**Hand-over after the customer visit: belt tensioner for a car engine**

The customer builds car engines and sells spares to garages. They need an automatic tensioner that presses a smooth pulley on the flat back of the six-rib accessory belt and takes up its stretch and wear with no adjustment. Volume is 200,000 a year. It is a middle-priced part: cost counts, but a failure strands the car.

**Engine side**
- One ISO 4014 M10 bolt, head 6.4 mm high, clamping with 28 kN.
- A 7 mm locating hole, 8 mm deep, 21.5 mm from the bolt. At rest the pulley lies on that side; the belt pushes it anticlockwise, seen from the front.
- The belt is 21.4 mm wide, its middle 84.2 mm from the engine's face. One span runs straight across our bolt.

**Room**
- 115 mm out from the engine's face.
- 105 mm from the bolt's axis on the pulley's side, 60 mm elsewhere.
- 1 kg at most.

**Performance**
- Belt tension of 220 to 310 N at mid-travel, with 80° of wrap.
- Pulley travel of at least 40 mm.
- Damping: the return force 30 to 55% below the loading force.
- 550 N on the pulley without yielding.
- Looseness may tilt the pulley by 0.5° at most.
- Belt speed up to 45 m/s; back-side pulleys must be at least 65 mm across.

**Fitting and service**
- A half-inch square bar pulls the tensioner back, with at most 150 N on 300 mm.
- It must survive 60 N m about the bolt when someone forces it past the end of its travel.
- Garages want to change a worn pulley alone.

**Environment:** −40 to 120 °C, with road water, salt and dust.

We have the usual shop and suppliers for engine parts: machining, moulding in plastic and rubber, forging, sintering, sheet pressing, casting, wire forming, cold heading, welding, heat treatment, coating and catalogue parts.

The designer's answer:

## What the belt asks of the spring

With 80° of wrap, the pulley feels 2 × sin 40° = 1.29 times the belt tension. A mid-range tension of about 270 N therefore needs about 348 N at the pulley. The other load cases are 550 N on the pulley and 60 N m from the fitter's bar against the end of travel.

## One bolt, with the belt running over it

A spring strut with its own damper would need a second mounting point, and the engine offers one bolt and one hole. So an arm swings about the bolt. The belt's near edge is 73.5 mm from the engine and crosses the pivot, so spring and pivot must stay below it, with the pulley overhung beyond them.

The arm is 56 mm long and swings 50°, which moves the pulley 2 × 56 × sin 25° = 47 mm. The room would allow 67 mm with a 76 mm pulley, but then mid-swing takes 23 N m instead of 19.5, and a stronger spring. Much shorter fails too: at 56 mm the pulley's rim passes 18 mm from the bolt's axis, and a socket needs about 12 mm.

The arm's cup ends at 70 mm. A bolt head standing on it would reach 76.4 mm and cut the belt. The head therefore sits in a recess, with its seat at 64.7 mm and its top at 71.1 mm, 2.4 mm below the belt.

## Two cups round one coil

The height up to the belt has to be bridged anyway, so a coiled torsion spring uses it well. A flat spiral would save height that nobody needs. Base and arm are cups, mouth to mouth with a 1.5 mm gap, and the spring lies inside.

The wire is 6 mm chrome-silicon spring steel of 1,800 MPa, with a mean diameter of 38 mm and 6.4 turns. Its rate is E d⁴ / (64 D n) = 0.30 N m a degree. Wound 40° at assembly, it gives about 12 N m at rest, 19.5 at mid-swing and 27 at the end. Bending stress there is 32 M / (π d³) = 1,270 MPa, or about 1,440 at the inside of the coil. Wire of 5 mm would see 2,200 MPa.

The swing winds the coil tighter, so it shrinks away from the cups' walls. A cast saddle inside each end coil takes the tang's reaction. A slit sleeve of PA6-GF30 springs out against the middle coils and stops them ringing.

## Keeping the pulley square

The load is overhung, so the pivot is long: a PA6 bushing carries the arm over 37.5 mm. With 0.1 mm of play on the diameter, the tilt is 0.1 / 37.5 rad = 0.15°. A 15 mm bearing would start at 0.38°, with little left for tolerances.

The shaft is hollow, of cold-heading steel C10C. The mounting bolt presses its 28.5 mm collar on the base's hub: 28,000 N / 302 mm² = 93 MPa, against a yield of 160 for the casting. At the engine's face the land round the bore has only about 140 mm², which alone would see 200 MPa. The share of ribs and rim must be worked out, and the land widened if it is too small. The clamping force never passes through the arm.

## Friction that lasts

Friction in the bushing's bore gives only about 1.2 N m, or 12% damping. So a PA6 ring, pressed into the arm by six studs, rubs under a coned spring plate riveted to the shaft. The plate is hardened C45, 0.5 mm thick, and pushes with an estimated 530 N. The same force presses the bushing's flange on the collar.

With friction of 0.2 at the ring and 0.15 at the bushing, the ring adds 530 × 0.2 × 0.0195 = 2.1 N m and the flange 530 × 0.15 × 0.0124 = 1.0. The total is about 4.3 N m each way. A rigid washer would lose its force with the first wear; the plate keeps an estimated 375 N after 0.4 mm.

## Stops, peg and the fitter's bar

A finger on the arm moves between two blocks on the base. At the loaded end the spring takes 27 of the 60 N m. The other 33 put about 1.2 kN on the finger, or about 80 MPa on 15 mm² of contact.

A 6.8 mm peg on the base enters the engine's hole. If the clamped face carried nothing, 60 N m would put 2.8 kN on it, or 78 MPa in shear. The bar's square is in an ear 37 mm from the pivot, opposite the pulley.

A slipping bar would let the pulley snap back on the fitter's fingers, so a 6 mm steel pin can hold the arm at 45° of swing. It slides along the flute in the finger into a hole 14 mm long, in a lug of the base. The spring's 25.5 N m there would press the flute on the pin with about 0.9 kN, 10 mm above the hole. That bends the pin to about 420 MPa, against a yield of 900 for tempered 42CrMo4, and puts about 90 MPa on the hole's wall. The lug's root and the flute's edges are not in these sums: to be tested. The pin comes in the box, 45 mm long with a bent head, so that it draws out below the belt.

## A pulley that can be changed

At 45 m/s a 65 mm pulley turns at 13,200 rpm, too fast for a sealed 6203 bearing, which is good for about 12,000. At 76 mm it turns at 11,300. The pulley is drawn from 1.8 mm DC01 steel, with its hub drawn back inside the rim, so the ball row lies 0.8 mm from the belt's middle.

One M8 flange bolt clamps a dust cover and the bearing's inner ring on a stub of the arm. It screws into a steel nut pressed into the arm, so garage work never wears a thread in aluminium. A disc on the arm shields the bearing from behind, and the cover shields it in front.

## Processes for 200,000 a year

- **Base and arm** are die-cast in A380, which gives ribs, slots, stops and ear in one shot. The cups' walls are 2.5 to 3 mm thick and every slot opens along the draw. The arm's pivot bore, ring seat and bearing stub are cut in one set-up, so that both axes are parallel.
- **Shaft:** cold-formed, knurled, and hardened and ground on its journal. The neck stays soft for riveting.
- **Spring:** coiled on a CNC machine and coated.
- **Bushing, ring and sleeve:** moulded. The journal tapers by 0.6° to suit the draft in the bushing's bore.
- **Plate, pulley and cover:** pressed from sheet.
- **Fitter's pin:** bent from 6 mm 42CrMo4 wire, then hardened and tempered. The model shows its hole, not the pin.
- **Bought:** bearing 6203-2RS C4, M8 × 28 flange bolt and M8 nut.

## Order of assembly

Press the shaft into the base. Put the sleeve in the spring, and both in the base. Snap the bushing into the arm, lower the arm on the shaft, wind it 40° until the finger passes its block, and push it home. Press in the friction ring, lay on the plate and rivet the shaft. Press the nut into the arm. Press the bearing into the pulley and stake it, then bolt pulley and cover on. Last, swing the arm both ways and record the torque.

## Check against the brief

- **Tension:** 271 N in the mean, with the belt's load square to the arm, met. While the arm moves, friction spreads it from about 211 to 330 N: missed. No friction damper can hold both targets, as 30% below 310 N is already 217 N. Question to the customer: may the band apply to the mean?
- **Damping:** 2 × 4.3 / 23.8 = 36% at mid-swing when new, met at the assumed friction. At full swing, or after 0.4 mm of wear, it is just under 30%, a narrow miss; with both, about 25%, a clear one. With friction of 0.12 it falls to about 27%, a miss. To be tested. The clamp plate must press harder, by an amount to be worked out from the measured friction and checked against the thin plate's yield, though that spreads the tension further.
- **Travel:** 47 mm against 40, met.
- **550 N on the pulley:** to be tested. The arm's stress is estimated at 65 to 87 MPa, but the edge of the bushing's flange is in doubt until the bore has bedded in: the pressure there must be worked out.
- **Tilt from looseness:** 0.15° at the pivot. At the ends of the tolerances the play is 0.1 + 0.045 for the bushing's bore + 0.021 for the arm's + 0.013 for the journal = 0.179 mm, or 0.27°. The ball bearing's own clearance can add about 0.2°, which makes 0.47°: within the limit of 0.5° when new, but to be tested. Some 0.02 mm of wear in the bushing would use up the rest, so the play must start smaller, by the wear still to be measured. With a bushing bore 0.1 mm over size the sum would be 0.56°, a miss, so the bore has a closer, dearer tolerance. Even that leaves little room, so the ball bearing's share must still be measured in a staked pulley. The arm's flexing adds about 0.12° at 550 N.
- **Pulley and speed:** 76 mm against 65, met. 11,300 rpm is only 6% below the bearing's rough limit: its maker must confirm it, with seals and grease for 120 °C.
- **Bar force:** about 105 N, or 120 N if the bar lies back across the pivot, against 150: met.
- **60 N m on the stop:** to be tested. The sums above cover only the finger's contact and the peg's shear, not the ear or the blocks, which are still to be calculated.
- **Room:** 102 of 115 mm out, 94 of 105 mm on the pulley's side and 52 of 60 mm elsewhere, met.
- **Mass:** 0.85 of 1 kg, met.
- **Engine interfaces:** hole met, with a 6.8 mm peg 6 mm long. The pulley's flat is centred on the belt, but too narrow (see below). The bolt fits, but its head presses the shaft's soft riveted end with 28,000 N / 64 mm² = 440 MPa, above the yield of soft C10C. It needs a harder seat, such as a thin hardened washer within the 2.4 mm under the belt, then to be tested.
- **Pulley changed alone:** met, with one bolt.
- **Heat, salt and dust:** to be tested, above all the PA6 parts at 120 °C. The spring chamber is open and drains through its slots.
- **Cost:** not costed.

Some weak spots stay open. The pulley's flat is 21.4 mm wide and leaves the belt no margin: it must be widened, and the customer asked how far the belt wanders. The spring's inside stress at full swing is high, though only the fitter takes it there; its fatigue in running is not yet calculated. Flange-head or cap-head mounting bolts stand too high, so the fitting sheet must forbid them. The dust cover can go on reversed, and the bolt would then clamp its rim on the bearing's outer ring: it needs a shape that fits one way only. The pin guards the fitter's fingers only once it is in, so the ear's square needs a recess for the bar's locking ball.

The model that follows doesn't have the harder-pressing clamp plate yet, nor the other changes named above. These changes and the open tests hold up its release, and so does the customer's answer on tension.

design.py (build123d, millimetres) builds the pieces and their assembly, and ends with product, the parts list, where each made piece names the folder of its shop programs. Its other words: bodies: what moves as one, the first standing still; joins: how the copies of a body hold; joints: a tree, each at 0 in the pose drawn; holds_by: the pair that keeps a setting, or hand, or load; flexible: thin and springy; stops: copies that meet at the end of a range; springs: their two ends; order: each copy with the way it comes from, and how far; show: about six seconds of the product at work; stands: false if it is held, hung or bolted down; mounted: what a wall, door or bench holds; set: formed after fitting; part_of: the larger machine; carries: the load of its use; yearly: how many are made in a year; spec: the ratings, loads, sizes and flows of such a product; tolerances: datums, sizes and fits that matter, by piece.

FILE: design.py
"""Automatic belt tensioner. Pieces are drawn with Z along the pivot, from the engine's face, and X toward the pulley."""
from math import asin, cos, degrees, radians, sin, tan

from build123d import *


# Castings
DRAFT, CORE_DRAFT, LUG_DRAFT, POCKET_DRAFT = 0.75, 1, 3, 8
EDGE, ROOT, BOSS_ROOT, SEAM = 0.5, 1, 0.8, 0.15  # edge radius, inside radii, step at a parting line
CHAMFER, LEAD_IN = 0.3, 1
CUP_BORE_R, RIBS, RIB_W = 23, 6, 2.5

# Base
FACE_R, BAND_Z, BASE_H = 25, 27.5, 30
LAND_ANGLE, LAND_ARC, LAND_W = 20, 115, 1.2  # the gate's land, left by the trim die
FLOOR_Z, HUB_R, HUB_Z = 5, 14, 15
POCKET_IN_R, POCKET_OUT_R, POCKET_DEPTH, POCKET_CORNER = 12.5, 22.5, 2.5, 2
DRAIN_X, DRAIN_W, DRAIN_DEPTH = -15, 12, 1
PEG_D, PEG_L, PEG_X = 6.8, 6, 21.5  # for a 7 mm hole in the engine

# Stop: a finger of the arm between two blocks of the base
SWING, STOP_ANGLE, FINGER_ARC, FINGER_BLEND = 50, -100, 26, 7  # the finger's width and the far block
STOP_R, STOP_Z, TRACK_Z, TRACK_CORNER = 30, 21.5, 24, 1.2
RAMP_TOP, RAMP_FOOT, STOP_EDGE, STOP_BLEND = 43, 74, 1.5, 2.5
FINGER_R, FINGER_TIP_Z, FINGER_SEAM_Z, FINGER_KNEE_Z, FINGER_SLOPE_Z, FINGER_FOOT_Z = 33, 25, 34, 40.5, 46, 52
FLUTE_R = 4  # cores the finger out
PIN_HOLE_D, PIN_R, PIN_SWING, PIN_BOSS_R, PIN_BOSS_Z = 6.6, 32.5, 45, 38, 10  # a 6 mm pin in the flute holds the arm for the fitter
PIN_ANGLE = STOP_ANGLE - SWING / 2 + PIN_SWING

# Arm
ARM_L = 56  # pivot to pulley, its true length
CUP_R, RIM_Z, TOP_Z, RIM_EDGE, TOP_EDGE = 26, 31.5, 70, 0.8, 2.3
TUBE_R, WEB_Z, DECK_Z, RUB_Z, RECESS_R = 13.7, 53.5, 55.5, 59, 22.5  # the recess sinks the mounting bolt's head below the belt
NECK_R, NOSE_R, NECK_BLEND, NECK_EDGE = 25.5, 11.5, 6.5, 1.5
NECK_Z, NOSE_Z, SLOPE_FROM, SLOPE_TO, SLOPE_BLEND = 62.5, 65, 38, 52, 20
BACK_Z, BACK_FOOT_R, BACK_KNEE_Z, BACK_BLEND = 69, 29, 70.5, 4
DISH_X, DISH_RIM, DISH_NOSE_R, DISH_CORNER = 30.5, 8, 10.2, 3.5
DISH_Z, DISH_DRAFT, DISH_BLEND = 65.7, 20, 0.7
DISC_R, DISC_Z, DISC_TOP_Z, DISC_EDGE, DISC_BLEND = 22.3, 74, 77.5, 3, 2.5
MARK_D, MARK_DEPTH, MARK_X, MARK_R, MARK_ANGLE = 4.5, 0.1, 38, 16.5, 43  # ejector pads
CORE_IN_R, CORE_OUT_R, CORE_ARC, CORE_Z = 13, 18.5, 90, 68.5
EAR_X, EAR_R, EAR_Z, EAR_BLEND, PAD_W = -37, 15, 54, 6, 36  # the fitter swings the arm back by this ear
EAR_ANGLE = -10  # away from the finger, so that the die under the ear draws past it
EAR_CORE_D, EAR_CORE_X, EAR_CORE_Y, EAR_CORE_Z = 4.5, -26.5, 9.5, 58
DRIVE_AF, DRIVE_CORNER = 12.9, 1.3  # takes an ISO 1174 square drive of 12.5 (1/2 in)

# Spring
WIRE, TANG_ANGLE, TANG_Z = 6, -17, 49.5
SLOT_W, SLOT_MOUTH, SLOT_CORNER = 6.7, 8.6, 2.5
ANCHOR_ANGLE, ANCHOR_Z, ANCHOR_DRAFT = -190, 8.5, 4  # the base's tang
BOSS_R, BOSS_ARC, BOSS_Z = 29, 48, 1.5  # thickens the wall round its slot
COIL_R, FULL_TURNS, BEND_R, LEG = 19, 6, 8, 0.7  # 0.3 N m a degree
PRELOAD = 40
HOOK = degrees(asin(BEND_R / (COIL_R + BEND_R)))  # from the coil's end to its tang
LEG_R = (COIL_R + BEND_R) * cos(radians(HOOK))
WRAP = 360 * FULL_TURNS + TANG_ANGLE - ANCHOR_ANGLE - 2 * HOOK
PITCH = (TANG_Z - ANCHOR_Z) * 360 / WRAP
SADDLE_R, SADDLE_ANGLE, SADDLE_ARC, SADDLE_H = 15.6, 90, 70, 6  # fits the bore of the fully wound coil
REST_ANGLES, REST_GAP = (180 + TANG_ANGLE, 300 + TANG_ANGLE), 0.2  # from the tang; in the arm they stand on webs
SLEEVE_R, SLEEVE_T, SLEEVE_SLIT = 16.4, 1, 11  # springs out against the middle coils and closes as they wind
SLEEVE_Z, SLEEVE_L = ANCHOR_Z + SADDLE_H, TANG_Z - ANCHOR_Z - 2 * SADDLE_H - 1

# Pivot
BORE_D, SEAT_SINK = 10.5, 0.5  # ISO 273 fine clearance for the M10 mounting bolt, countersunk for the fillet under its head
SPIGOT_D, SHAFT_Z = 19, 0.3
SPIGOT_GRIP = 0.02  # as headed; a straight knurl, drawn smooth, raises its crests to 19.25
COLLAR_R, COLLAR_Z, JOURNAL_R, TAPER = 14.25, 20, 9.95, 0.6
PLAY, BUSH_R, BUSH_TOP_Z, BUSH_SLIT, BARB = 0.05, 11, RUB_Z + 2, 4.5, 0.4  # the play lets the pulley tilt 0.15 degrees
FLANGE_R, FLANGE_T, FLANGE_EDGE = 14, 1.5, 0.7
KEY_W, KEY_T, KEY_H, KEYWAY_W = 3, 2, 2.5, 3.6
TUBE_Z, PIVOT_Z = COLLAR_Z + FLANGE_T, (COLLAR_Z + BUSH_TOP_Z) / 2

# Damper: a ring on the arm rubs under a disc spring on the shaft
RING_R, RING_W, RING_T, CROWN = 19.5, 4, 3, 0.1
STUD_D, STUD_L, STUD_GRIP, STUD_HOLE_DEPTH, DRILL_POINT = 3.5, 2, 0.1, 2.5, 140
STUD_TIP_Z = RUB_Z - STUD_HOLE_DEPTH - STUD_D / 2 / tan(radians(DRILL_POINT / 2))
PLATE_R, PLATE_T, CONE_R, CONE_ANGLE = 22, 0.5, 10, 6
SQUEEZE = 0.8  # 530 N with the eye riveted flat; 465 to 580 N if the stack is 0.2 off, 375 N after 0.4 of wear
EYE_R, TEETH, NOTCH_D, NOTCH_R = 8.25, 12, 2, 8
RIVET_R, RIVET_H = 9.5, 2  # the ISO 4014 M10 mounting bolt's head, 6.4 high, seats on it
PLATE_Z = RUB_Z + RING_T + (RING_R - CONE_R) * tan(radians(CONE_ANGLE)) - SQUEEZE

# Pulley
PULLEY_R, PULLEY_W, PULLEY_T, PULLEY_Z, PULLEY_BEND = 38, 25, 1.8, 73.5, 1.8  # its flat is as wide as a 6PK belt
BEARING_BORE, BEARING_D, BEARING_W, INNER_RING_D, BEARING_Z = 17, 40, 12, 24.4, 79  # ball bearing 6203 under the belt's middle
STUB_D, STUB_Z = BEARING_BORE - 0.015, BEARING_Z + BEARING_W - 0.5  # 17 g7, short so that the bolt clamps the ring
SHOULDER_R, STUB_ROOT = 11.5, 0.2
SEAT_D, SEAT_ROOT = BEARING_D - 0.03, 0.4  # 40 P7
DRAWN_R, HUB_BEND, LIP_R, LIP_BEND, LIP_GAP = 19.8, 3, 17, 1, 0.7
STAKE_W, STAKE_H, STAKE_CUT = 0.5, 0.7, 0.1
WELL_Z = BEARING_Z - PULLEY_T - LIP_GAP
COVER_R, COVER_T, COVER_RISE, COVER_Z = 19, 3, 1, BEARING_Z + BEARING_W
COVER_HOLE_D = 9.2  # clears the fillet under the bolt's head
BOLT_D, BOLT_PITCH, BOLT_L, BOLT_HOLE_D = 8, 1.25, 28, 8.5
BOLT_FLANGE_D, BOLT_FLANGE_T, BOLT_FLANGE_SLOPE, BOLT_HEAD_H = 18, 1.2, 20, 8.1  # DIN 6921 M8
HEX_AF, NUT_H, NUT_SEAT_Z = 13, 6.8, 73.3  # ISO 4032 M8
NUT_POCKET_AF, NUT_GRIP, NUT_PAD_D, NUT_PAD_DEPTH = 14.1, 0.1, 17.5, 0.3

AT_TANG = Pos(Z=TANG_Z) * Rot(Z=TANG_ANGLE)
AT_ANCHOR = Pos(Z=ANCHOR_Z) * Rot(Z=ANCHOR_ANGLE) * Rot(X=180)
AT_PULLEY = Pos(ARM_L, 0)
PULLEY_AXIS = Axis.Z.located(AT_PULLEY)


def lean(height, angle=DRAFT):
    return height * tan(radians(angle))


def polar(radius, angle):
    return radius * cos(radians(angle)), radius * sin(radians(angle))


def journal(z, out=0):
    """The point (r, z) on the tapered journal, or so far outside it."""
    return JOURNAL_R + out - lean(z - COLLAR_Z, TAPER), z


def section(*corners):
    """A half section about Z. Corners are (r, z), or (r, z, radius) where they are rounded."""
    with BuildSketch(Plane.XZ) as half:
        Polygon(*[corner[:2] for corner in corners], align=None)
        for r, z, *radius in corners:
            if radius:
                fillet(half.vertices().sort_by_distance((r, z))[0], *radius)
    return half.sketch


def sector(inner, outer, middle, arc, corner):
    with BuildSketch() as ring:
        Circle(outer)
        Circle(inner, mode=Mode.SUBTRACT)
        Polygon((0, 0), *[polar(2 * outer, middle + side * arc / 2) for side in (-1, 0, 1)], align=None, mode=Mode.INTERSECT)
        fillet(ring.vertices(), corner)
    return ring.sketch


def teardrop(big, small):
    """The outline from a circle on the pivot round one on the pulley's axis."""
    touch = 90 - degrees(asin((big - small) / ARM_L))
    (x0, y0), (x1, y1) = polar(big, touch), polar(small, touch)
    with BuildSketch() as outline:
        with BuildLine():
            flanks = Polyline((ARM_L + x1, y1), (x0, y0), (x0, -y0), (ARM_L + x1, -y1))
            ThreePointArc(flanks @ 1, (ARM_L + small, 0), flanks @ 0)
        make_face()
    return outline.sketch


def drafted(outline, start, end, angle, blend=0):
    """Each face of the outline extruded from z = start to end, narrowing by the draft angle, its far edges rounded."""
    prisms, plane, up = [], Plane.XY.offset(start), end > start
    for face in outline.faces():
        with BuildPart() as prism:
            extrude(plane * face, end - start, dir=(0, 0, 1))
            draft(prism.faces().filter_by(Plane.XY, reverse=True), plane, angle if up else -angle)
            if blend:
                fillet(prism.edges().group_by(Axis.Z)[-1 if up else 0], blend)
        prisms.append(prism.solid())
    return Part(prisms)


def tang_slot(depth, angle):
    """The slot for a tang that lies along X, open toward -Z. The tang hooks round its curved wall."""
    flare = lean(depth, angle)
    with BuildSketch() as mouth, Locations((LEG_R, SLOT_W - WIRE / 2 + flare)):
        Rectangle(BEND_R + EDGE + 2 * flare, SLOT_W + WIRE / 2 + 2 * flare, align=(Align.CENTER, Align.MAX))
    with BuildPart() as slot:
        add(drafted(mouth, -depth, WIRE / 2, angle))
        with Locations(Pos(LEG_R, -BEND_R) * Rot(X=-angle)):
            Cylinder(BEND_R - WIRE / 2, 3 * depth, mode=Mode.SUBTRACT)
        fillet(slot.edges().group_by(Axis.Z)[-1].sort_by(Axis.X)[1:3], SLOT_CORNER)
    return slot.part


def coil_seat(tang, floor, webs):
    """Carries the end coil behind a tang: a saddle inside it takes the tang's reaction, and two rests follow its helix."""
    # They stand on the cup's floor and webs, so far behind the tang
    saddle = sector(BUSH_R + 1, SADDLE_R + lean(floor, CORE_DRAFT), -SADDLE_ANGLE, SADDLE_ARC, STOP_EDGE)
    seat = [tang * drafted(saddle, floor, -SADDLE_H, CORE_DRAFT, ROOT)]
    for angle in REST_ANGLES:
        with BuildSketch() as rest, PolarLocations((TUBE_R + CUP_BORE_R) / 2, 1, -angle):
            Rectangle(2 * WIRE, RIB_W)
        seat.append(tang * drafted(rest, webs, WIRE / 2 + REST_GAP - PITCH * (angle - HOOK) / 360, LUG_DRAFT, EDGE))
    return seat


def base_notches():
    # The slot for the lower tang and the finger's track
    track = sector(FACE_R - EDGE, PIN_BOSS_R + 2, STOP_ANGLE, SWING + FINGER_ARC, TRACK_CORNER)
    return [AT_ANCHOR * tang_slot(RIM_Z - ANCHOR_Z, ANCHOR_DRAFT), drafted(track, FINGER_SEAM_Z, TRACK_Z, LUG_DRAFT, EDGE)]


def make_base():
    bore, band = SPIGOT_D / 2, FACE_R + lean(BAND_Z, CORE_DRAFT)
    with BuildSketch() as stop:
        with BuildLine():
            arch = CenterArc((0, 0), STOP_R, STOP_ANGLE - RAMP_TOP, 2 * RAMP_TOP)
            Polyline(arch @ 1, polar(FACE_R - 1, STOP_ANGLE + RAMP_FOOT), (0, 0), polar(FACE_R - 1, STOP_ANGLE - RAMP_FOOT), arch @ 0)
        make_face()
        fillet(stop.vertices(), STOP_BLEND)
    with BuildSketch() as rim:
        Circle(band)
        add(stop.sketch)
        fillet(rim.vertices().group_by(Axis.Y)[-1], STOP_BLEND)
        offset(amount=SEAM)
    with BuildSketch() as pockets:
        Circle(POCKET_OUT_R)
        Circle(POCKET_IN_R, mode=Mode.SUBTRACT)
        with PolarLocations(POCKET_IN_R, RIBS):
            Rectangle(FACE_R, RIB_W, mode=Mode.SUBTRACT)
        with Locations((PEG_X, 0)):
            Rectangle(FACE_R, PEG_D, mode=Mode.SUBTRACT)
        fillet(pockets.vertices(), POCKET_CORNER)
        with Locations((DRAIN_X, -RIB_W / 2)):
            Rectangle(FACE_R, DRAIN_W, align=Align.MAX)
    with BuildSketch() as peg, Locations((PEG_X, 0)):
        Circle(PEG_D / 2)
    with BuildSketch() as pin_hole, Locations(polar(PIN_R, PIN_ANGLE)):
        Circle(PIN_HOLE_D / 2)
    with BuildPart() as base:
        # Cup and arched stop wall, with a band above the parting line
        revolve(section((0, 0), (FACE_R, 0, EDGE), (band, BAND_Z), (0, BAND_Z)))
        add(drafted(stop, BAND_Z, STOP_Z, LUG_DRAFT, STOP_EDGE))
        fillet(base.edges().sort_by_distance((*polar(FACE_R, STOP_ANGLE), STOP_Z))[0], STOP_BLEND)
        add(drafted(rim, BAND_Z, BASE_H, LUG_DRAFT, EDGE))
        add(drafted(sector(CUP_BORE_R, BOSS_R, ANCHOR_ANGLE, BOSS_ARC, STOP_BLEND), BAND_Z, BOSS_Z, CORE_DRAFT, ROOT))
        # Lug for the fitter's pin; the finger's track trims its top
        add(drafted(sector(CUP_BORE_R, PIN_BOSS_R, PIN_ANGLE, FINGER_ARC, STOP_EDGE), BAND_Z, PIN_BOSS_Z, CORE_DRAFT, EDGE))
        add(drafted(sector(CUP_BORE_R, band + SEAM, LAND_ANGLE, LAND_ARC, EDGE), BAND_Z, BAND_Z - LAND_W, LUG_DRAFT))
        # Spring chamber, hub and shaft bore
        revolve(section((0, 0), (bore + EDGE, 0), (bore, EDGE), (bore, HUB_Z - EDGE), (bore + EDGE, HUB_Z),
                        (HUB_R, HUB_Z), (HUB_R + lean(HUB_Z - FLOOR_Z, LUG_DRAFT), FLOOR_Z, BOSS_ROOT),
                        (CUP_BORE_R - lean(BASE_H - FLOOR_Z, CORE_DRAFT), FLOOR_Z, ROOT), (CUP_BORE_R, BASE_H), (0, BASE_H)),
                mode=Mode.SUBTRACT)
        add(coil_seat(AT_ANCHOR, ANCHOR_Z - FLOOR_Z, ANCHOR_Z - FLOOR_Z))
        fillet(base.edges(Select.NEW), EDGE)
        add(base_notches(), mode=Mode.SUBTRACT)
        add(drafted(pin_hole, BAND_Z, PIN_BOSS_Z - EDGE, DRAFT), mode=Mode.SUBTRACT)
        # Ribbed mounting face; one pocket is shallow and opens through the rim
        drain, *deep = pockets.faces().sort_by(Axis.X)
        add(drafted(Sketch(deep), 0, POCKET_DEPTH, POCKET_DRAFT, ROOT), mode=Mode.SUBTRACT)
        fillet(base.edges(Select.LAST).group_by(Axis.Z)[0], EDGE)
        add(drafted(drain, 0, DRAIN_DEPTH, POCKET_DRAFT, EDGE), mode=Mode.SUBTRACT)
        add(drafted(peg, EDGE, -PEG_L, LUG_DRAFT, EDGE))
    return base.part


def neck():
    """The crank from the arm's cup to the disc behind the pulley."""
    wall, reach = CUP_R + lean(WEB_Z - RIM_Z), ARM_L + PULLEY_R
    underside = section((wall, TANG_Z), (reach, TANG_Z), (reach, NOSE_Z), (SLOPE_TO, NOSE_Z, SLOPE_BLEND),
                        (SLOPE_FROM, NECK_Z, SLOPE_BLEND), (wall, NECK_Z, NECK_BLEND))
    back = section((0, DISC_TOP_Z), (DISC_R - SEAM, DISC_TOP_Z, CHAMFER), (DISC_R + EDGE, BACK_KNEE_Z, BACK_BLEND),
                   (BACK_FOOT_R, BACK_Z, BACK_BLEND), (reach, BACK_Z), (reach, STUB_Z), (0, STUB_Z))
    with BuildSketch() as dish:
        add(teardrop(NECK_R - DISH_RIM, DISH_NOSE_R))
        split(bisect_by=Plane.YZ.offset(DISH_X))
        fillet(dish.vertices().group_by(Axis.X)[0], DISH_CORNER)
    with BuildPart() as crank:
        add(drafted(teardrop(NECK_R, NOSE_R), BEARING_Z, WEB_Z + 1, DRAFT))
        revolve(underside.rotate(Axis.Z, 180), mode=Mode.SUBTRACT)
        fillet(crank.edges().sort_by_distance((ARM_L + NOSE_R, 0, NOSE_Z))[0], NECK_EDGE)
        add(drafted(dish, NECK_Z - EDGE, DISH_Z, DISH_DRAFT, DISH_BLEND), mode=Mode.SUBTRACT)
        fillet(crank.edges().sort_by_distance((DISH_X, 0, NECK_Z))[0], DISH_BLEND)
        revolve(AT_PULLEY * section((0, DISC_Z), (DISC_R, DISC_Z, DISC_EDGE), (DISC_R, BEARING_Z), (0, BEARING_Z)), PULLEY_AXIS)
        fillet(crank.edges().sort_by_distance((ARM_L + NOSE_R, 1, DISC_Z))[0], DISC_BLEND)
        revolve(AT_PULLEY * back, PULLEY_AXIS, mode=Mode.SUBTRACT)
        fillet([crank.edges().sort_by_distance((NECK_R, y, BACK_Z))[0] for y in (NECK_R, -NECK_R)], ROOT)
    return crank.part


def finger():
    middle = STOP_ANGLE - SWING / 2
    with BuildSketch() as flute, Locations(polar(FINGER_R, middle)):
        Circle(FLUTE_R)
    tip, stem = [sector(inner, FINGER_R, middle, FINGER_ARC, ROOT) - flute.sketch for inner in (FACE_R + EDGE, CUP_BORE_R)]
    ramp = section((0, RIM_Z), (FINGER_R + 1, RIM_Z), (FINGER_R + 1, FINGER_KNEE_Z - 1), (CUP_R + 1, FINGER_SLOPE_Z, FINGER_BLEND),
                   (FACE_R, FINGER_FOOT_Z), (0, FINGER_FOOT_Z))
    with BuildSketch() as root:
        Circle(CUP_R - RIM_EDGE)
        add(stem)
        fillet(root.vertices().sort_by_distance(polar(FACE_R / 4, middle))[:2], FINGER_BLEND)
    with BuildPart() as lug:
        add(drafted(offset(root.sketch, SEAM, mode=Mode.PRIVATE), FINGER_SEAM_Z, FINGER_FOOT_Z, CORE_DRAFT))
        revolve(ramp, mode=Mode.INTERSECT)
        add([drafted(root, FINGER_SEAM_Z, RIM_Z, LUG_DRAFT), drafted(tip, FINGER_SEAM_Z, FINGER_TIP_Z, LUG_DRAFT, EDGE)])
    return lug.part


def ear():
    """The lug for the fitter's bar, opposite the pulley."""
    with BuildSketch() as outline:
        Circle(FACE_R)
        SlotCenterPoint((EAR_X / 2, 0), (0, 0), 2 * EAR_R)
        fillet(outline.vertices().filter_by_position(Axis.X, -FACE_R, 0), EAR_BLEND)
    with BuildSketch() as drive, Locations((EAR_X, 0)):
        mouth = DRIVE_AF + 2 * lean(TOP_Z - EAR_Z)
        RectangleRounded(mouth, mouth, DRIVE_CORNER)
    with BuildSketch() as cores, Locations((EAR_CORE_X, EAR_CORE_Y), (EAR_CORE_X, -EAR_CORE_Y)):
        Circle(EAR_CORE_D / 2)
    with BuildPart() as lug:
        add(drafted(outline, EAR_Z, TOP_Z, CORE_DRAFT, TOP_EDGE))
        add([drafted(drive, TOP_Z, EAR_Z, DRAFT), drafted(cores, TOP_Z, EAR_CORE_Z, LUG_DRAFT, ROOT)], mode=Mode.SUBTRACT)
    return Rot(Z=EAR_ANGLE) * lug.part


def under_ear():
    """The room that the lower die half takes to form the ear's underside."""
    with BuildSketch() as footprint, Locations((EAR_X, 0)):
        Rectangle(3 * EAR_R, PAD_W)
    return Rot(Z=EAR_ANGLE) * drafted(footprint, BASE_H, EAR_Z, LUG_DRAFT)


def keyway():
    with BuildSketch() as notch, Locations((TUBE_R, 0)):
        Rectangle(2 * KEY_W, KEYWAY_W)
    return drafted(notch, COLLAR_Z, TUBE_Z + KEY_H + EDGE, LUG_DRAFT, EDGE)


def disc_core():
    return sector(CORE_IN_R, CORE_OUT_R, 180, CORE_ARC, POCKET_CORNER)

def make_arm():
    rim, tube_root, stub = CUP_R + 0.05, TUBE_R + lean(WEB_Z - TUBE_Z), STUB_D / 2
    with BuildSketch() as far_side:
        SlotCenterPoint((CUP_R, 0), (0, 0), 2 * CUP_R)
    with BuildSketch() as cells:
        Circle(RECESS_R)
        Circle(tube_root + SEAM, mode=Mode.SUBTRACT)
        with PolarLocations(COIL_R, RIBS):
            Rectangle(COIL_R, RIB_W, mode=Mode.SUBTRACT)
        fillet(cells.vertices(), POCKET_CORNER)
    with BuildSketch() as nut_pocket:
        RegularPolygon(NUT_POCKET_AF / 2, 6, major_radius=False, rotation=30)
    with BuildPart() as stud_hole:
        revolve(section((0, STUD_TIP_Z), (STUD_D / 2, RUB_Z - STUD_HOLE_DEPTH), (STUD_D / 2, RUB_Z), (0, RUB_Z)))
    with BuildPart() as arm:
        # Cup: it widens under the neck and the ear and narrows elsewhere, as two die halves draw off it
        revolve(section((0, RIM_Z), (rim, RIM_Z, RIM_EDGE), (rim + lean(TOP_Z - RIM_Z), TOP_Z, TOP_EDGE), (0, TOP_Z)).rotate(Axis.Z, 180))
        add(drafted(far_side, BASE_H, TOP_Z, DRAFT, TOP_EDGE) + under_ear(), mode=Mode.INTERSECT)
        add([neck(), finger(), ear()])
        # Spring chamber with webs under its deck, pivot tube and damper recess
        revolve(section((0, RIM_Z), (CUP_BORE_R, RIM_Z), (CUP_BORE_R - lean(WEB_Z - RIM_Z, CORE_DRAFT), WEB_Z), (0, WEB_Z)),
                mode=Mode.SUBTRACT)
        revolve(section((0, TUBE_Z), (TUBE_R, TUBE_Z), (tube_root, WEB_Z), (0, WEB_Z)))
        add([drafted(cells, WEB_Z, DECK_Z, LUG_DRAFT, ROOT), keyway()], mode=Mode.SUBTRACT)
        add(coil_seat(AT_TANG, DECK_Z - TANG_Z, WEB_Z - TANG_Z))
        fillet(arm.edges(Select.NEW).filter_by_position(Axis.Y, -RIB_W, CUP_R), EDGE)
        revolve(section((0, TUBE_Z), (BUSH_R + EDGE, TUBE_Z), (BUSH_R, TUBE_Z + EDGE), (BUSH_R, RUB_Z),
                        (RECESS_R, RUB_Z, EDGE), (RECESS_R + lean(TOP_Z - RUB_Z, LUG_DRAFT), TOP_Z), (0, TOP_Z)), mode=Mode.SUBTRACT)
        with PolarLocations(RING_R, RIBS):
            add(stud_hole.part, mode=Mode.SUBTRACT)
        # Slot
        add(AT_TANG * tang_slot(TANG_Z - BASE_H, DRAFT), mode=Mode.SUBTRACT)
        with BuildSketch(Plane(Rot(Z=TANG_ANGLE) * Plane.YZ.offset(COIL_R).location)), Locations(((SLOT_W - WIRE) / 2, RIM_Z)):
            Trapezoid(SLOT_MOUTH, SLOT_CORNER, 45, align=(Align.CENTER, Align.MIN))
        extrude(amount=FINGER_R - COIL_R, mode=Mode.SUBTRACT)
        # The nut's pocket grips its flats and seats its whole end, chamfer included; round it the marks of core pin and ejectors
        with Locations(AT_PULLEY):
            add([drafted(nut_pocket, NOSE_Z, NUT_SEAT_Z - LEAD_IN, POCKET_DRAFT), Pos(Z=NUT_SEAT_Z - NUT_H) * hexagon(NUT_H, HEX_AF - NUT_GRIP)],
                mode=Mode.SUBTRACT)
        with Locations((ARM_L, 0, DISH_Z)):
            Cylinder(NUT_PAD_D / 2, 2 * NUT_PAD_DEPTH, mode=Mode.SUBTRACT)
        x, y = polar(MARK_R, MARK_ANGLE)
        with Locations((MARK_X, 0, DISH_Z), (ARM_L + x, y, DISC_Z), (ARM_L + x, -y, DISC_Z)):
            Cylinder(MARK_D / 2, 2 * MARK_DEPTH, mode=Mode.SUBTRACT)
        # Well for the pulley's lip and core in the disc's back, stub for the 6203 bearing and bolt hole
        well = DRAWN_R + PULLEY_T + LIP_GAP
        revolve(AT_PULLEY * section((0, WELL_Z), (well, WELL_Z, LIP_BEND + PULLEY_T + LIP_GAP), (well, STUB_Z), (0, STUB_Z)), PULLEY_AXIS,
                mode=Mode.SUBTRACT)
        add(AT_PULLEY * drafted(disc_core(), DISC_TOP_Z, CORE_Z, LUG_DRAFT, ROOT), mode=Mode.SUBTRACT)
        revolve(AT_PULLEY * section((0, WELL_Z), (SHOULDER_R + EDGE, WELL_Z), (SHOULDER_R, BEARING_Z), (stub, BEARING_Z, STUB_ROOT),
                                    (stub, STUB_Z - EDGE), (stub - EDGE, STUB_Z), (0, STUB_Z)), PULLEY_AXIS)
        fillet(arm.edges().sort_by_distance((ARM_L, SHOULDER_R, WELL_Z))[0], BOSS_ROOT)
        with Locations(AT_PULLEY):
            Hole(BOLT_HOLE_D / 2)
    return arm.part


def make_torsion_spring():
    """Right-handed, drawn as it sits on the free stop; the swing winds it tighter."""
    with BuildPart() as tang:
        with BuildSketch(Plane.YZ.offset(LEG_R)) as wire:
            Circle(WIRE / 2)
        extrude(amount=LEG)
        revolve(wire.sketch, Axis((LEG_R, -BEND_R, 0), (0, 0, 1)), 90 - HOOK)
    with BuildPart() as coil:
        with BuildLine():
            Helix(PITCH, TANG_Z - ANCHOR_Z, COIL_R)
        with BuildSketch(Plane.XZ), Locations((COIL_R, 0)):
            Circle(WIRE / 2)
        sweep(is_frenet=True)
    with BuildPart() as spring:
        add([AT_ANCHOR * tang.part, Pos(Z=ANCHOR_Z) * Rot(Z=ANCHOR_ANGLE + HOOK) * coil.part, AT_TANG * tang.part])
    return spring.part


def slit(width, mouth, end, angle=LUG_DRAFT):
    """The tapered gap that lets a moulded tube spring and swell."""
    with BuildSketch() as gap, Locations((-SLEEVE_R, 0)):
        Rectangle(SLEEVE_R, width)
    return drafted(gap, mouth, end, angle)


def make_spring_sleeve():
    top = SLEEVE_R + lean(SLEEVE_L, TAPER)
    with BuildPart() as sleeve:
        revolve(section((SLEEVE_R - SLEEVE_T, 0), (SLEEVE_R, 0, EDGE), (top, SLEEVE_L), (top - SLEEVE_T, SLEEVE_L)))
        add(slit(SLEEVE_SLIT, SLEEVE_L, 0), mode=Mode.SUBTRACT)
    return sleeve.part


def toothed_eye():
    with BuildSketch() as eye:
        Circle(EYE_R)
        with PolarLocations(NOTCH_R, TEETH):
            Circle(NOTCH_D / 2)
    return eye.sketch


def make_pivot_shaft():
    bore, spigot, head = BORE_D / 2, (SPIGOT_D + SPIGOT_GRIP) / 2, PLATE_Z + PLATE_T
    with BuildPart() as shaft:
        revolve(section((bore, SHAFT_Z), (spigot - CHAMFER, SHAFT_Z), (spigot, SHAFT_Z + LEAD_IN), (spigot, HUB_Z, EDGE),
                        (COLLAR_R, HUB_Z, CHAMFER), (COLLAR_R, COLLAR_Z, CHAMFER), (*journal(COLLAR_Z), EDGE), journal(PLATE_Z),
                        (EYE_R, PLATE_Z), (EYE_R, head), (RIVET_R, head), (RIVET_R, head + RIVET_H, ROOT),
                        (bore + SEAT_SINK, head + RIVET_H), (bore, head + RIVET_H - SEAT_SINK)))
        with BuildSketch(Plane.XY.offset(PLATE_Z)):  # the neck swells between the plate's teeth
            add(toothed_eye())
            Circle(bore, mode=Mode.SUBTRACT)
        extrude(amount=PLATE_T)
    return shaft.part


def bushing_slit():
    return slit(BUSH_SLIT, COLLAR_Z, BUSH_TOP_Z, CORE_DRAFT)


def make_pivot_bushing():
    """Its slit closes on the way through the arm, and the barb springs out beyond the bore, so the key stays in its keyway."""
    catch = RUB_Z + EDGE
    with BuildPart() as bushing:
        revolve(section((*journal(COLLAR_Z, PLAY), FLANGE_EDGE), (FLANGE_R, COLLAR_Z), (FLANGE_R, TUBE_Z), (BUSH_R, TUBE_Z, EDGE),
                        (BUSH_R, catch), (BUSH_R + BARB, catch), (BUSH_R + BARB, catch + CHAMFER), (BUSH_R - CHAMFER, BUSH_TOP_Z),
                        journal(BUSH_TOP_Z, PLAY)))
        with BuildSketch(Plane.XY.offset(TUBE_Z)), Locations((BUSH_R + EDGE, 0)):
            Rectangle(KEY_T, KEY_W)
        extrude(amount=KEY_H)
        add(bushing_slit(), mode=Mode.SUBTRACT)
    return bushing.part


def make_friction_ring():
    """Its studs are pressed into the arm, and its crown rubs on the clamp plate."""
    inner, outer, stud = RING_R - RING_W / 2, RING_R + RING_W / 2, (STUD_D + STUD_GRIP) / 2
    with BuildPart() as ring:
        with BuildSketch(Plane.XZ):
            with BuildLine():
                walls = Polyline((inner, RING_T - CROWN), (inner, 0), (outer, 0), (outer, RING_T - CROWN))
                ThreePointArc(walls @ 1, (RING_R, RING_T), walls @ 0)
            make_face()
        revolve()
        with BuildSketch(), PolarLocations(RING_R, RIBS):
            Circle(stud)
        extrude(amount=-STUD_L)
        chamfer(ring.edges().group_by(Axis.Z)[0], CHAMFER)
    return ring.part


def plate_pressing():
    t, drop = PLATE_T, lean(PLATE_R - CONE_R, CONE_ANGLE)
    return section((0, 0), (CONE_R, 0, 4 * t), (PLATE_R, -drop), (PLATE_R, t - drop), (CONE_R + lean(t, CONE_ANGLE / 2), t, 5 * t), (0, t))


def make_clamp_plate():
    """A disc spring that also shuts the pivot's front. Fitted, its eye is tight on the shaft's shoulder and its rim lies level on the ring."""
    # Drawn free, with half of SQUEEZE in the ring and half in the rivet's head
    with BuildPart() as plate:
        revolve(plate_pressing())
        extrude(toothed_eye(), PLATE_T, mode=Mode.SUBTRACT)
    return plate.part


def pulley_pressing():
    t, front = PULLEY_T, PULLEY_Z + PULLEY_W
    return section((0, BEARING_Z - t), (DRAWN_R + t, BEARING_Z - t, LIP_BEND + t), (DRAWN_R + t, front - t, HUB_BEND),
                   (PULLEY_R - t, front - t, PULLEY_BEND), (PULLEY_R - t, PULLEY_Z), (PULLEY_R, PULLEY_Z), (PULLEY_R, front, PULLEY_BEND + t),
                   (DRAWN_R, front, HUB_BEND + t), (DRAWN_R, BEARING_Z, LIP_BEND), (0, BEARING_Z))


def bored_pulley():
    with BuildPart() as pulley:
        revolve(pulley_pressing())
        # Seat for the 6203 bearing
        revolve(section((0, PULLEY_Z), (LIP_R, PULLEY_Z), (LIP_R, BEARING_Z), (SEAT_D / 2, BEARING_Z, SEAT_ROOT),
                        (SEAT_D / 2, PULLEY_Z + PULLEY_W), (0, PULLEY_Z + PULLEY_W)), mode=Mode.SUBTRACT)
    return pulley.part


def make_pulley():
    inner, outer, top, front = SEAT_D / 2 - STAKE_W, SEAT_D / 2 + STAKE_CUT, COVER_Z + STAKE_H, PULLEY_Z + PULLEY_W
    with BuildPart() as pulley:
        add(bored_pulley())
        # A ring punch stakes the skin of the seat's mouth down on the bearing
        revolve(section((inner, COVER_Z), (outer, COVER_Z), (outer, top), (inner, top)))
        revolve(section((0, top), (outer, top), (outer, front), (0, front)), mode=Mode.SUBTRACT)
    return pulley.part


def cover_pressing():
    return section((0, 0), (SHOULDER_R, 0, 2 * COVER_T), (COVER_R, COVER_RISE), (COVER_R, COVER_RISE + COVER_T),
                   (SHOULDER_R, COVER_T, COVER_T), (0, COVER_T))


def make_dust_cover():
    with BuildPart() as cover:
        revolve(cover_pressing())
        Hole(COVER_HOLE_D / 2)
    return cover.part


def bearing_ring(bore, outside):
    with BuildPart() as ring:
        with BuildSketch():
            Circle(outside / 2)
            Circle(bore / 2, mode=Mode.SUBTRACT)
        extrude(amount=BEARING_W)
        chamfer(ring.edges().filter_by(GeomType.CIRCLE), CHAMFER)
    return ring.part


def make_bearing_inner_ring():
    return bearing_ring(BEARING_BORE, INNER_RING_D)


def make_bearing_outer_ring():
    return bearing_ring(INNER_RING_D + 0.5, BEARING_D)


def hexagon(height, across=HEX_AF):
    face, corner = HEX_AF / 2 - EDGE, HEX_AF / 2 + 1.2
    with BuildPart() as blank:
        with BuildSketch():
            RegularPolygon(across / 2, 6, major_radius=False, rotation=30)
        extrude(amount=height)
        revolve(section((0, 0), (face, 0), (corner, LEAD_IN), (corner, height - LEAD_IN), (face, height), (0, height)), mode=Mode.INTERSECT)
    return blank.part


def make_nut():
    with BuildPart() as nut:
        add(hexagon(NUT_H))
        Hole(BOLT_D / 2)
        chamfer(nut.edges(Select.LAST).filter_by(GeomType.CIRCLE), CHAMFER)
    return nut.part


def make_pulley_bolt():
    shank, flange = BOLT_D / 2, BOLT_FLANGE_D / 2
    with BuildPart() as bolt:
        add(hexagon(BOLT_HEAD_H))
        revolve(section((0, -BOLT_L), (shank - EDGE, -BOLT_L), (shank, EDGE - BOLT_L), (shank, 0), (flange, 0), (flange, BOLT_FLANGE_T),
                        (0, BOLT_FLANGE_T + lean(flange, BOLT_FLANGE_SLOPE))))
    return bolt.part


POSE = Location(Plane((0, 0, PULLEY_R), x_dir=(0, -1, 0), z_dir=(1, 0, 0)))
FRONT, BACK = [1, 0, 0], [-1, 0, 0]


def point(place):
    return list((POSE * place).position)


if __name__ == "__main__":
    assembly = Compound(children=[
        POSE * make_base(),  # Base-1
        POSE * make_pivot_shaft(),  # Pivot shaft-1
        POSE * make_torsion_spring(),  # Torsion spring-1
        POSE * Pos(Z=SLEEVE_Z) * Rot(Z=-90) * make_spring_sleeve(),  # Spring sleeve-1
        POSE * make_pivot_bushing(),  # Pivot bushing-1
        POSE * make_arm(),  # Arm-1
        POSE * Pos(Z=RUB_Z) * make_friction_ring(),  # Friction ring-1
        POSE * Pos(Z=PLATE_Z + SQUEEZE / 2) * make_clamp_plate(),  # Clamp plate-1
        POSE * Pos(ARM_L, 0, BEARING_Z) * make_bearing_inner_ring(),  # Bearing inner ring-1
        POSE * Pos(ARM_L, 0, BEARING_Z) * make_bearing_outer_ring(),  # Bearing outer ring-1
        POSE * AT_PULLEY * make_pulley(),  # Pulley-1
        POSE * Pos(ARM_L, 0, COVER_Z) * make_dust_cover(),  # Dust cover-1
        POSE * Pos(ARM_L, 0, NUT_SEAT_Z - NUT_H) * make_nut(),  # Nut-1
        POSE * Pos(ARM_L, 0, COVER_Z + COVER_T) * make_pulley_bolt(),  # Pulley bolt-1
    ])

product = {
    "name": "Automatic belt tensioner",
    "part_of": "car engine",
    "yearly": 200000,
    "pieces": {
        "Base": {"folder": "base", "material": "aluminium A380", "finish": "cast aluminium"},
        "Arm": {"folder": "arm", "material": "aluminium A380", "finish": "cast aluminium"},
        "Pivot shaft": {"folder": "pivot_shaft", "material": "cold-heading steel C10C", "finish": "#8c8a88 steel", "set": True},
        # Chrome-silicon wire 54SiCr6 of 1,800 MPa
        "Torsion spring": {"folder": "torsion_spring", "material": "spring steel", "finish": "black paint"},
        "Spring sleeve": {"folder": "spring_sleeve", "material": "PA6-GF30", "finish": "dark grey plastic", "flexible": True},
        "Pivot bushing": {"folder": "pivot_bushing", "material": "PA6", "finish": "dark grey plastic"},
        "Friction ring": {"folder": "friction_ring", "material": "PA6", "finish": "dark grey plastic"},
        "Clamp plate": {"folder": "clamp_plate", "material": "steel C45", "finish": "zinc steel", "flexible": True},
        "Pulley": {"folder": "pulley", "material": "steel DC01", "finish": "black paint", "set": True},
        "Dust cover": {"folder": "dust_cover", "material": "structural steel S355", "finish": "zinc steel"},
        # Balls, cage and seals are drawn with the outer ring
        "Bearing inner ring": {"bought": "ball bearing 6203-2RS C4", "material": "steel"},
        "Bearing outer ring": {"bought": "ball bearing 6203-2RS C4", "material": "steel"},
        # Tightened to 20 N m in a class 10 nut
        "Pulley bolt": {"bought": "hexagon flange bolt DIN 6921 M8x28 10.9, thread lock", "material": "steel", "finish": "zinc steel",
                        "threads": [{"male": True, "d": BOLT_D, "pitch": BOLT_PITCH, "from": [0, 0, 0], "to": [0, 0, -BOLT_L]}]},
        "Nut": {"bought": "ISO4032 M8", "finish": "blackened steel"},
    },
    "bodies": {
        "base": ["Base-1", "Pivot shaft-1", "Torsion spring-1", "Spring sleeve-1", "Clamp plate-1"],
        "arm": ["Arm-1", "Pivot bushing-1", "Friction ring-1", "Bearing inner ring-1", "Dust cover-1", "Nut-1", "Pulley bolt-1"],
        "pulley": ["Pulley-1", "Bearing outer ring-1"],
    },
    "joins": [["Pivot shaft-1", "Base-1", "press"], ["Pivot shaft-1", "Clamp plate-1", "stake"],
              ["Pivot bushing-1", "Arm-1", "snap"], ["Friction ring-1", "Arm-1", "press"], ["Nut-1", "Arm-1", "press"],
              ["Bearing outer ring-1", "Pulley-1", "press"], ["Pulley-1", "Bearing outer ring-1", "stake"],
              # The sleeve grips the coils from inside by its own spring, and they slip round it as they wind
              ["Spring sleeve-1", "Torsion spring-1", "clamp"]],
    "joints": [
        # The belt holds the arm against the spring; friction ring and bushing only damp it
        {"name": "swing", "type": "hinge", "on": "base", "moves": "arm", "at": point(Pos(Z=PIVOT_Z)), "axis": FRONT,
         "range": [0, SWING], "holds_by": "load"},
        {"name": "spin", "type": "hinge", "on": "arm", "moves": "pulley", "at": point(Pos(ARM_L, 0, BEARING_Z + BEARING_W / 2)), "axis": FRONT},
    ],
    "stops": [{"joint": "swing", "at": end, "between": ["Arm-1", "Base-1"]} for end in (0, SWING)],
    "springs": [{"copy": "Torsion spring-1",
                 "from": ["base", point(AT_ANCHOR * Pos(LEG_R, 0))], "to": ["arm", point(AT_TANG * Pos(LEG_R, 0))]}],
    "order": [
        {"put": ["Base-1"]},
        {"put": ["Pivot shaft-1"], "from": FRONT, "travel": 35},
        {"group": "spring", "steps": [{"put": ["Torsion spring-1"]}, {"put": ["Spring sleeve-1"], "from": FRONT, "travel": 55}]},
        {"put": ["@spring"], "from": FRONT, "travel": 70},
        {"group": "arm", "steps": [{"put": ["Arm-1"]}, {"put": ["Pivot bushing-1"], "from": BACK, "travel": 50}]},
        # The arm stops 6 mm short, winds the spring by PRELOAD until its finger has passed the block, then goes home
        {"put": ["@arm"], "from": FRONT, "travel": 60},
        {"put": ["Friction ring-1"], "from": FRONT, "travel": 30},
        {"put": ["Clamp plate-1"], "from": FRONT, "travel": 30},
        {"put": ["Nut-1"], "from": BACK, "travel": 20},  # pressed home with 20 kN, the arm on its bearing shoulder, to bed the seat
        {"group": "pulley", "steps": [{"put": ["Pulley-1"]},
                                      {"put": ["Bearing inner ring-1", "Bearing outer ring-1"], "from": FRONT, "travel": 25}]},
        {"put": ["@pulley"], "from": FRONT, "travel": 25},
        {"put": ["Dust cover-1"], "from": FRONT, "travel": 15},
        {"put": ["Pulley bolt-1"], "from": FRONT, "travel": 40},
    ],
    "show": [
        {"move": {"swing": SWING}, "seconds": 1.2},
        {"move": {"swing": SWING / 2}, "seconds": 0.8},
        {"move": {"swing": SWING / 2 + 5, "spin": 720}, "seconds": 1.5, "steady": True},
        {"move": {"swing": SWING / 2 - 5, "spin": 1440}, "seconds": 1.5, "steady": True},
        {"move": {"swing": 0}, "seconds": 1},
    ],
    "carries": [{"on": ["Pulley-1"], "newtons": 550, "way": [0, 0, -1]}],
    "stands": False,
    "mounted": ["Base-1"],  # the engine's M10 bolt clamps it through the pivot shaft
    "spec": {"size": [108, 145, 76], "grams": 850, "use": "vehicle, engine", "celsius": [-40, 120], "rpm": 12000,
             "loads": [{"joint": "swing", "newton_metres": 60}]},  # 200 N on a 300 mm bar, against the stop
    "tolerances": {
        # The base locates on the face that seats on the engine, then on its bore
        "Base": {"datums": [[POCKET_IN_R, 0, 0], [SPIGOT_D / 2, 0, HUB_Z / 2]], "features": [{"at": [0, 0, HUB_Z / 2], "size": "H7"}]},
        # The arm locates on its tube's end and its bore, which set the pulley's plane and tilt
        "Arm": {"datums": [[0, TUBE_R - 1, TUBE_Z], [0, BUSH_R, PIVOT_Z]],
                "features": [{"at": [0, BUSH_R, PIVOT_Z], "size": "H7"}, {"at": [0, RING_R, RUB_Z], "place": 0.05},
                             {"at": [ARM_L, STUB_D / 2, BEARING_Z + BEARING_W / 2], "size": "js7", "position": 0.03}]},
        "Pivot shaft": {"features": [{"at": [0, 0, PIVOT_Z], "d": 2 * journal(PIVOT_Z)[0], "size": "h6", "ra": 0.4}, {"at": [0, RIVET_R - CHAMFER, PLATE_Z], "place": 0.1}]},
        # The slit bushing's bore is gauged in a ring of the arm's bore
        "Pivot bushing": {"features": [{"at": [0, 0, PIVOT_Z], "size": [-0.04, 0.045]}]},
        "Pulley": {"features": [{"at": [SEAT_D / 2, 0, BEARING_Z + BEARING_W / 2], "size": "JS7"}]},
    },
}
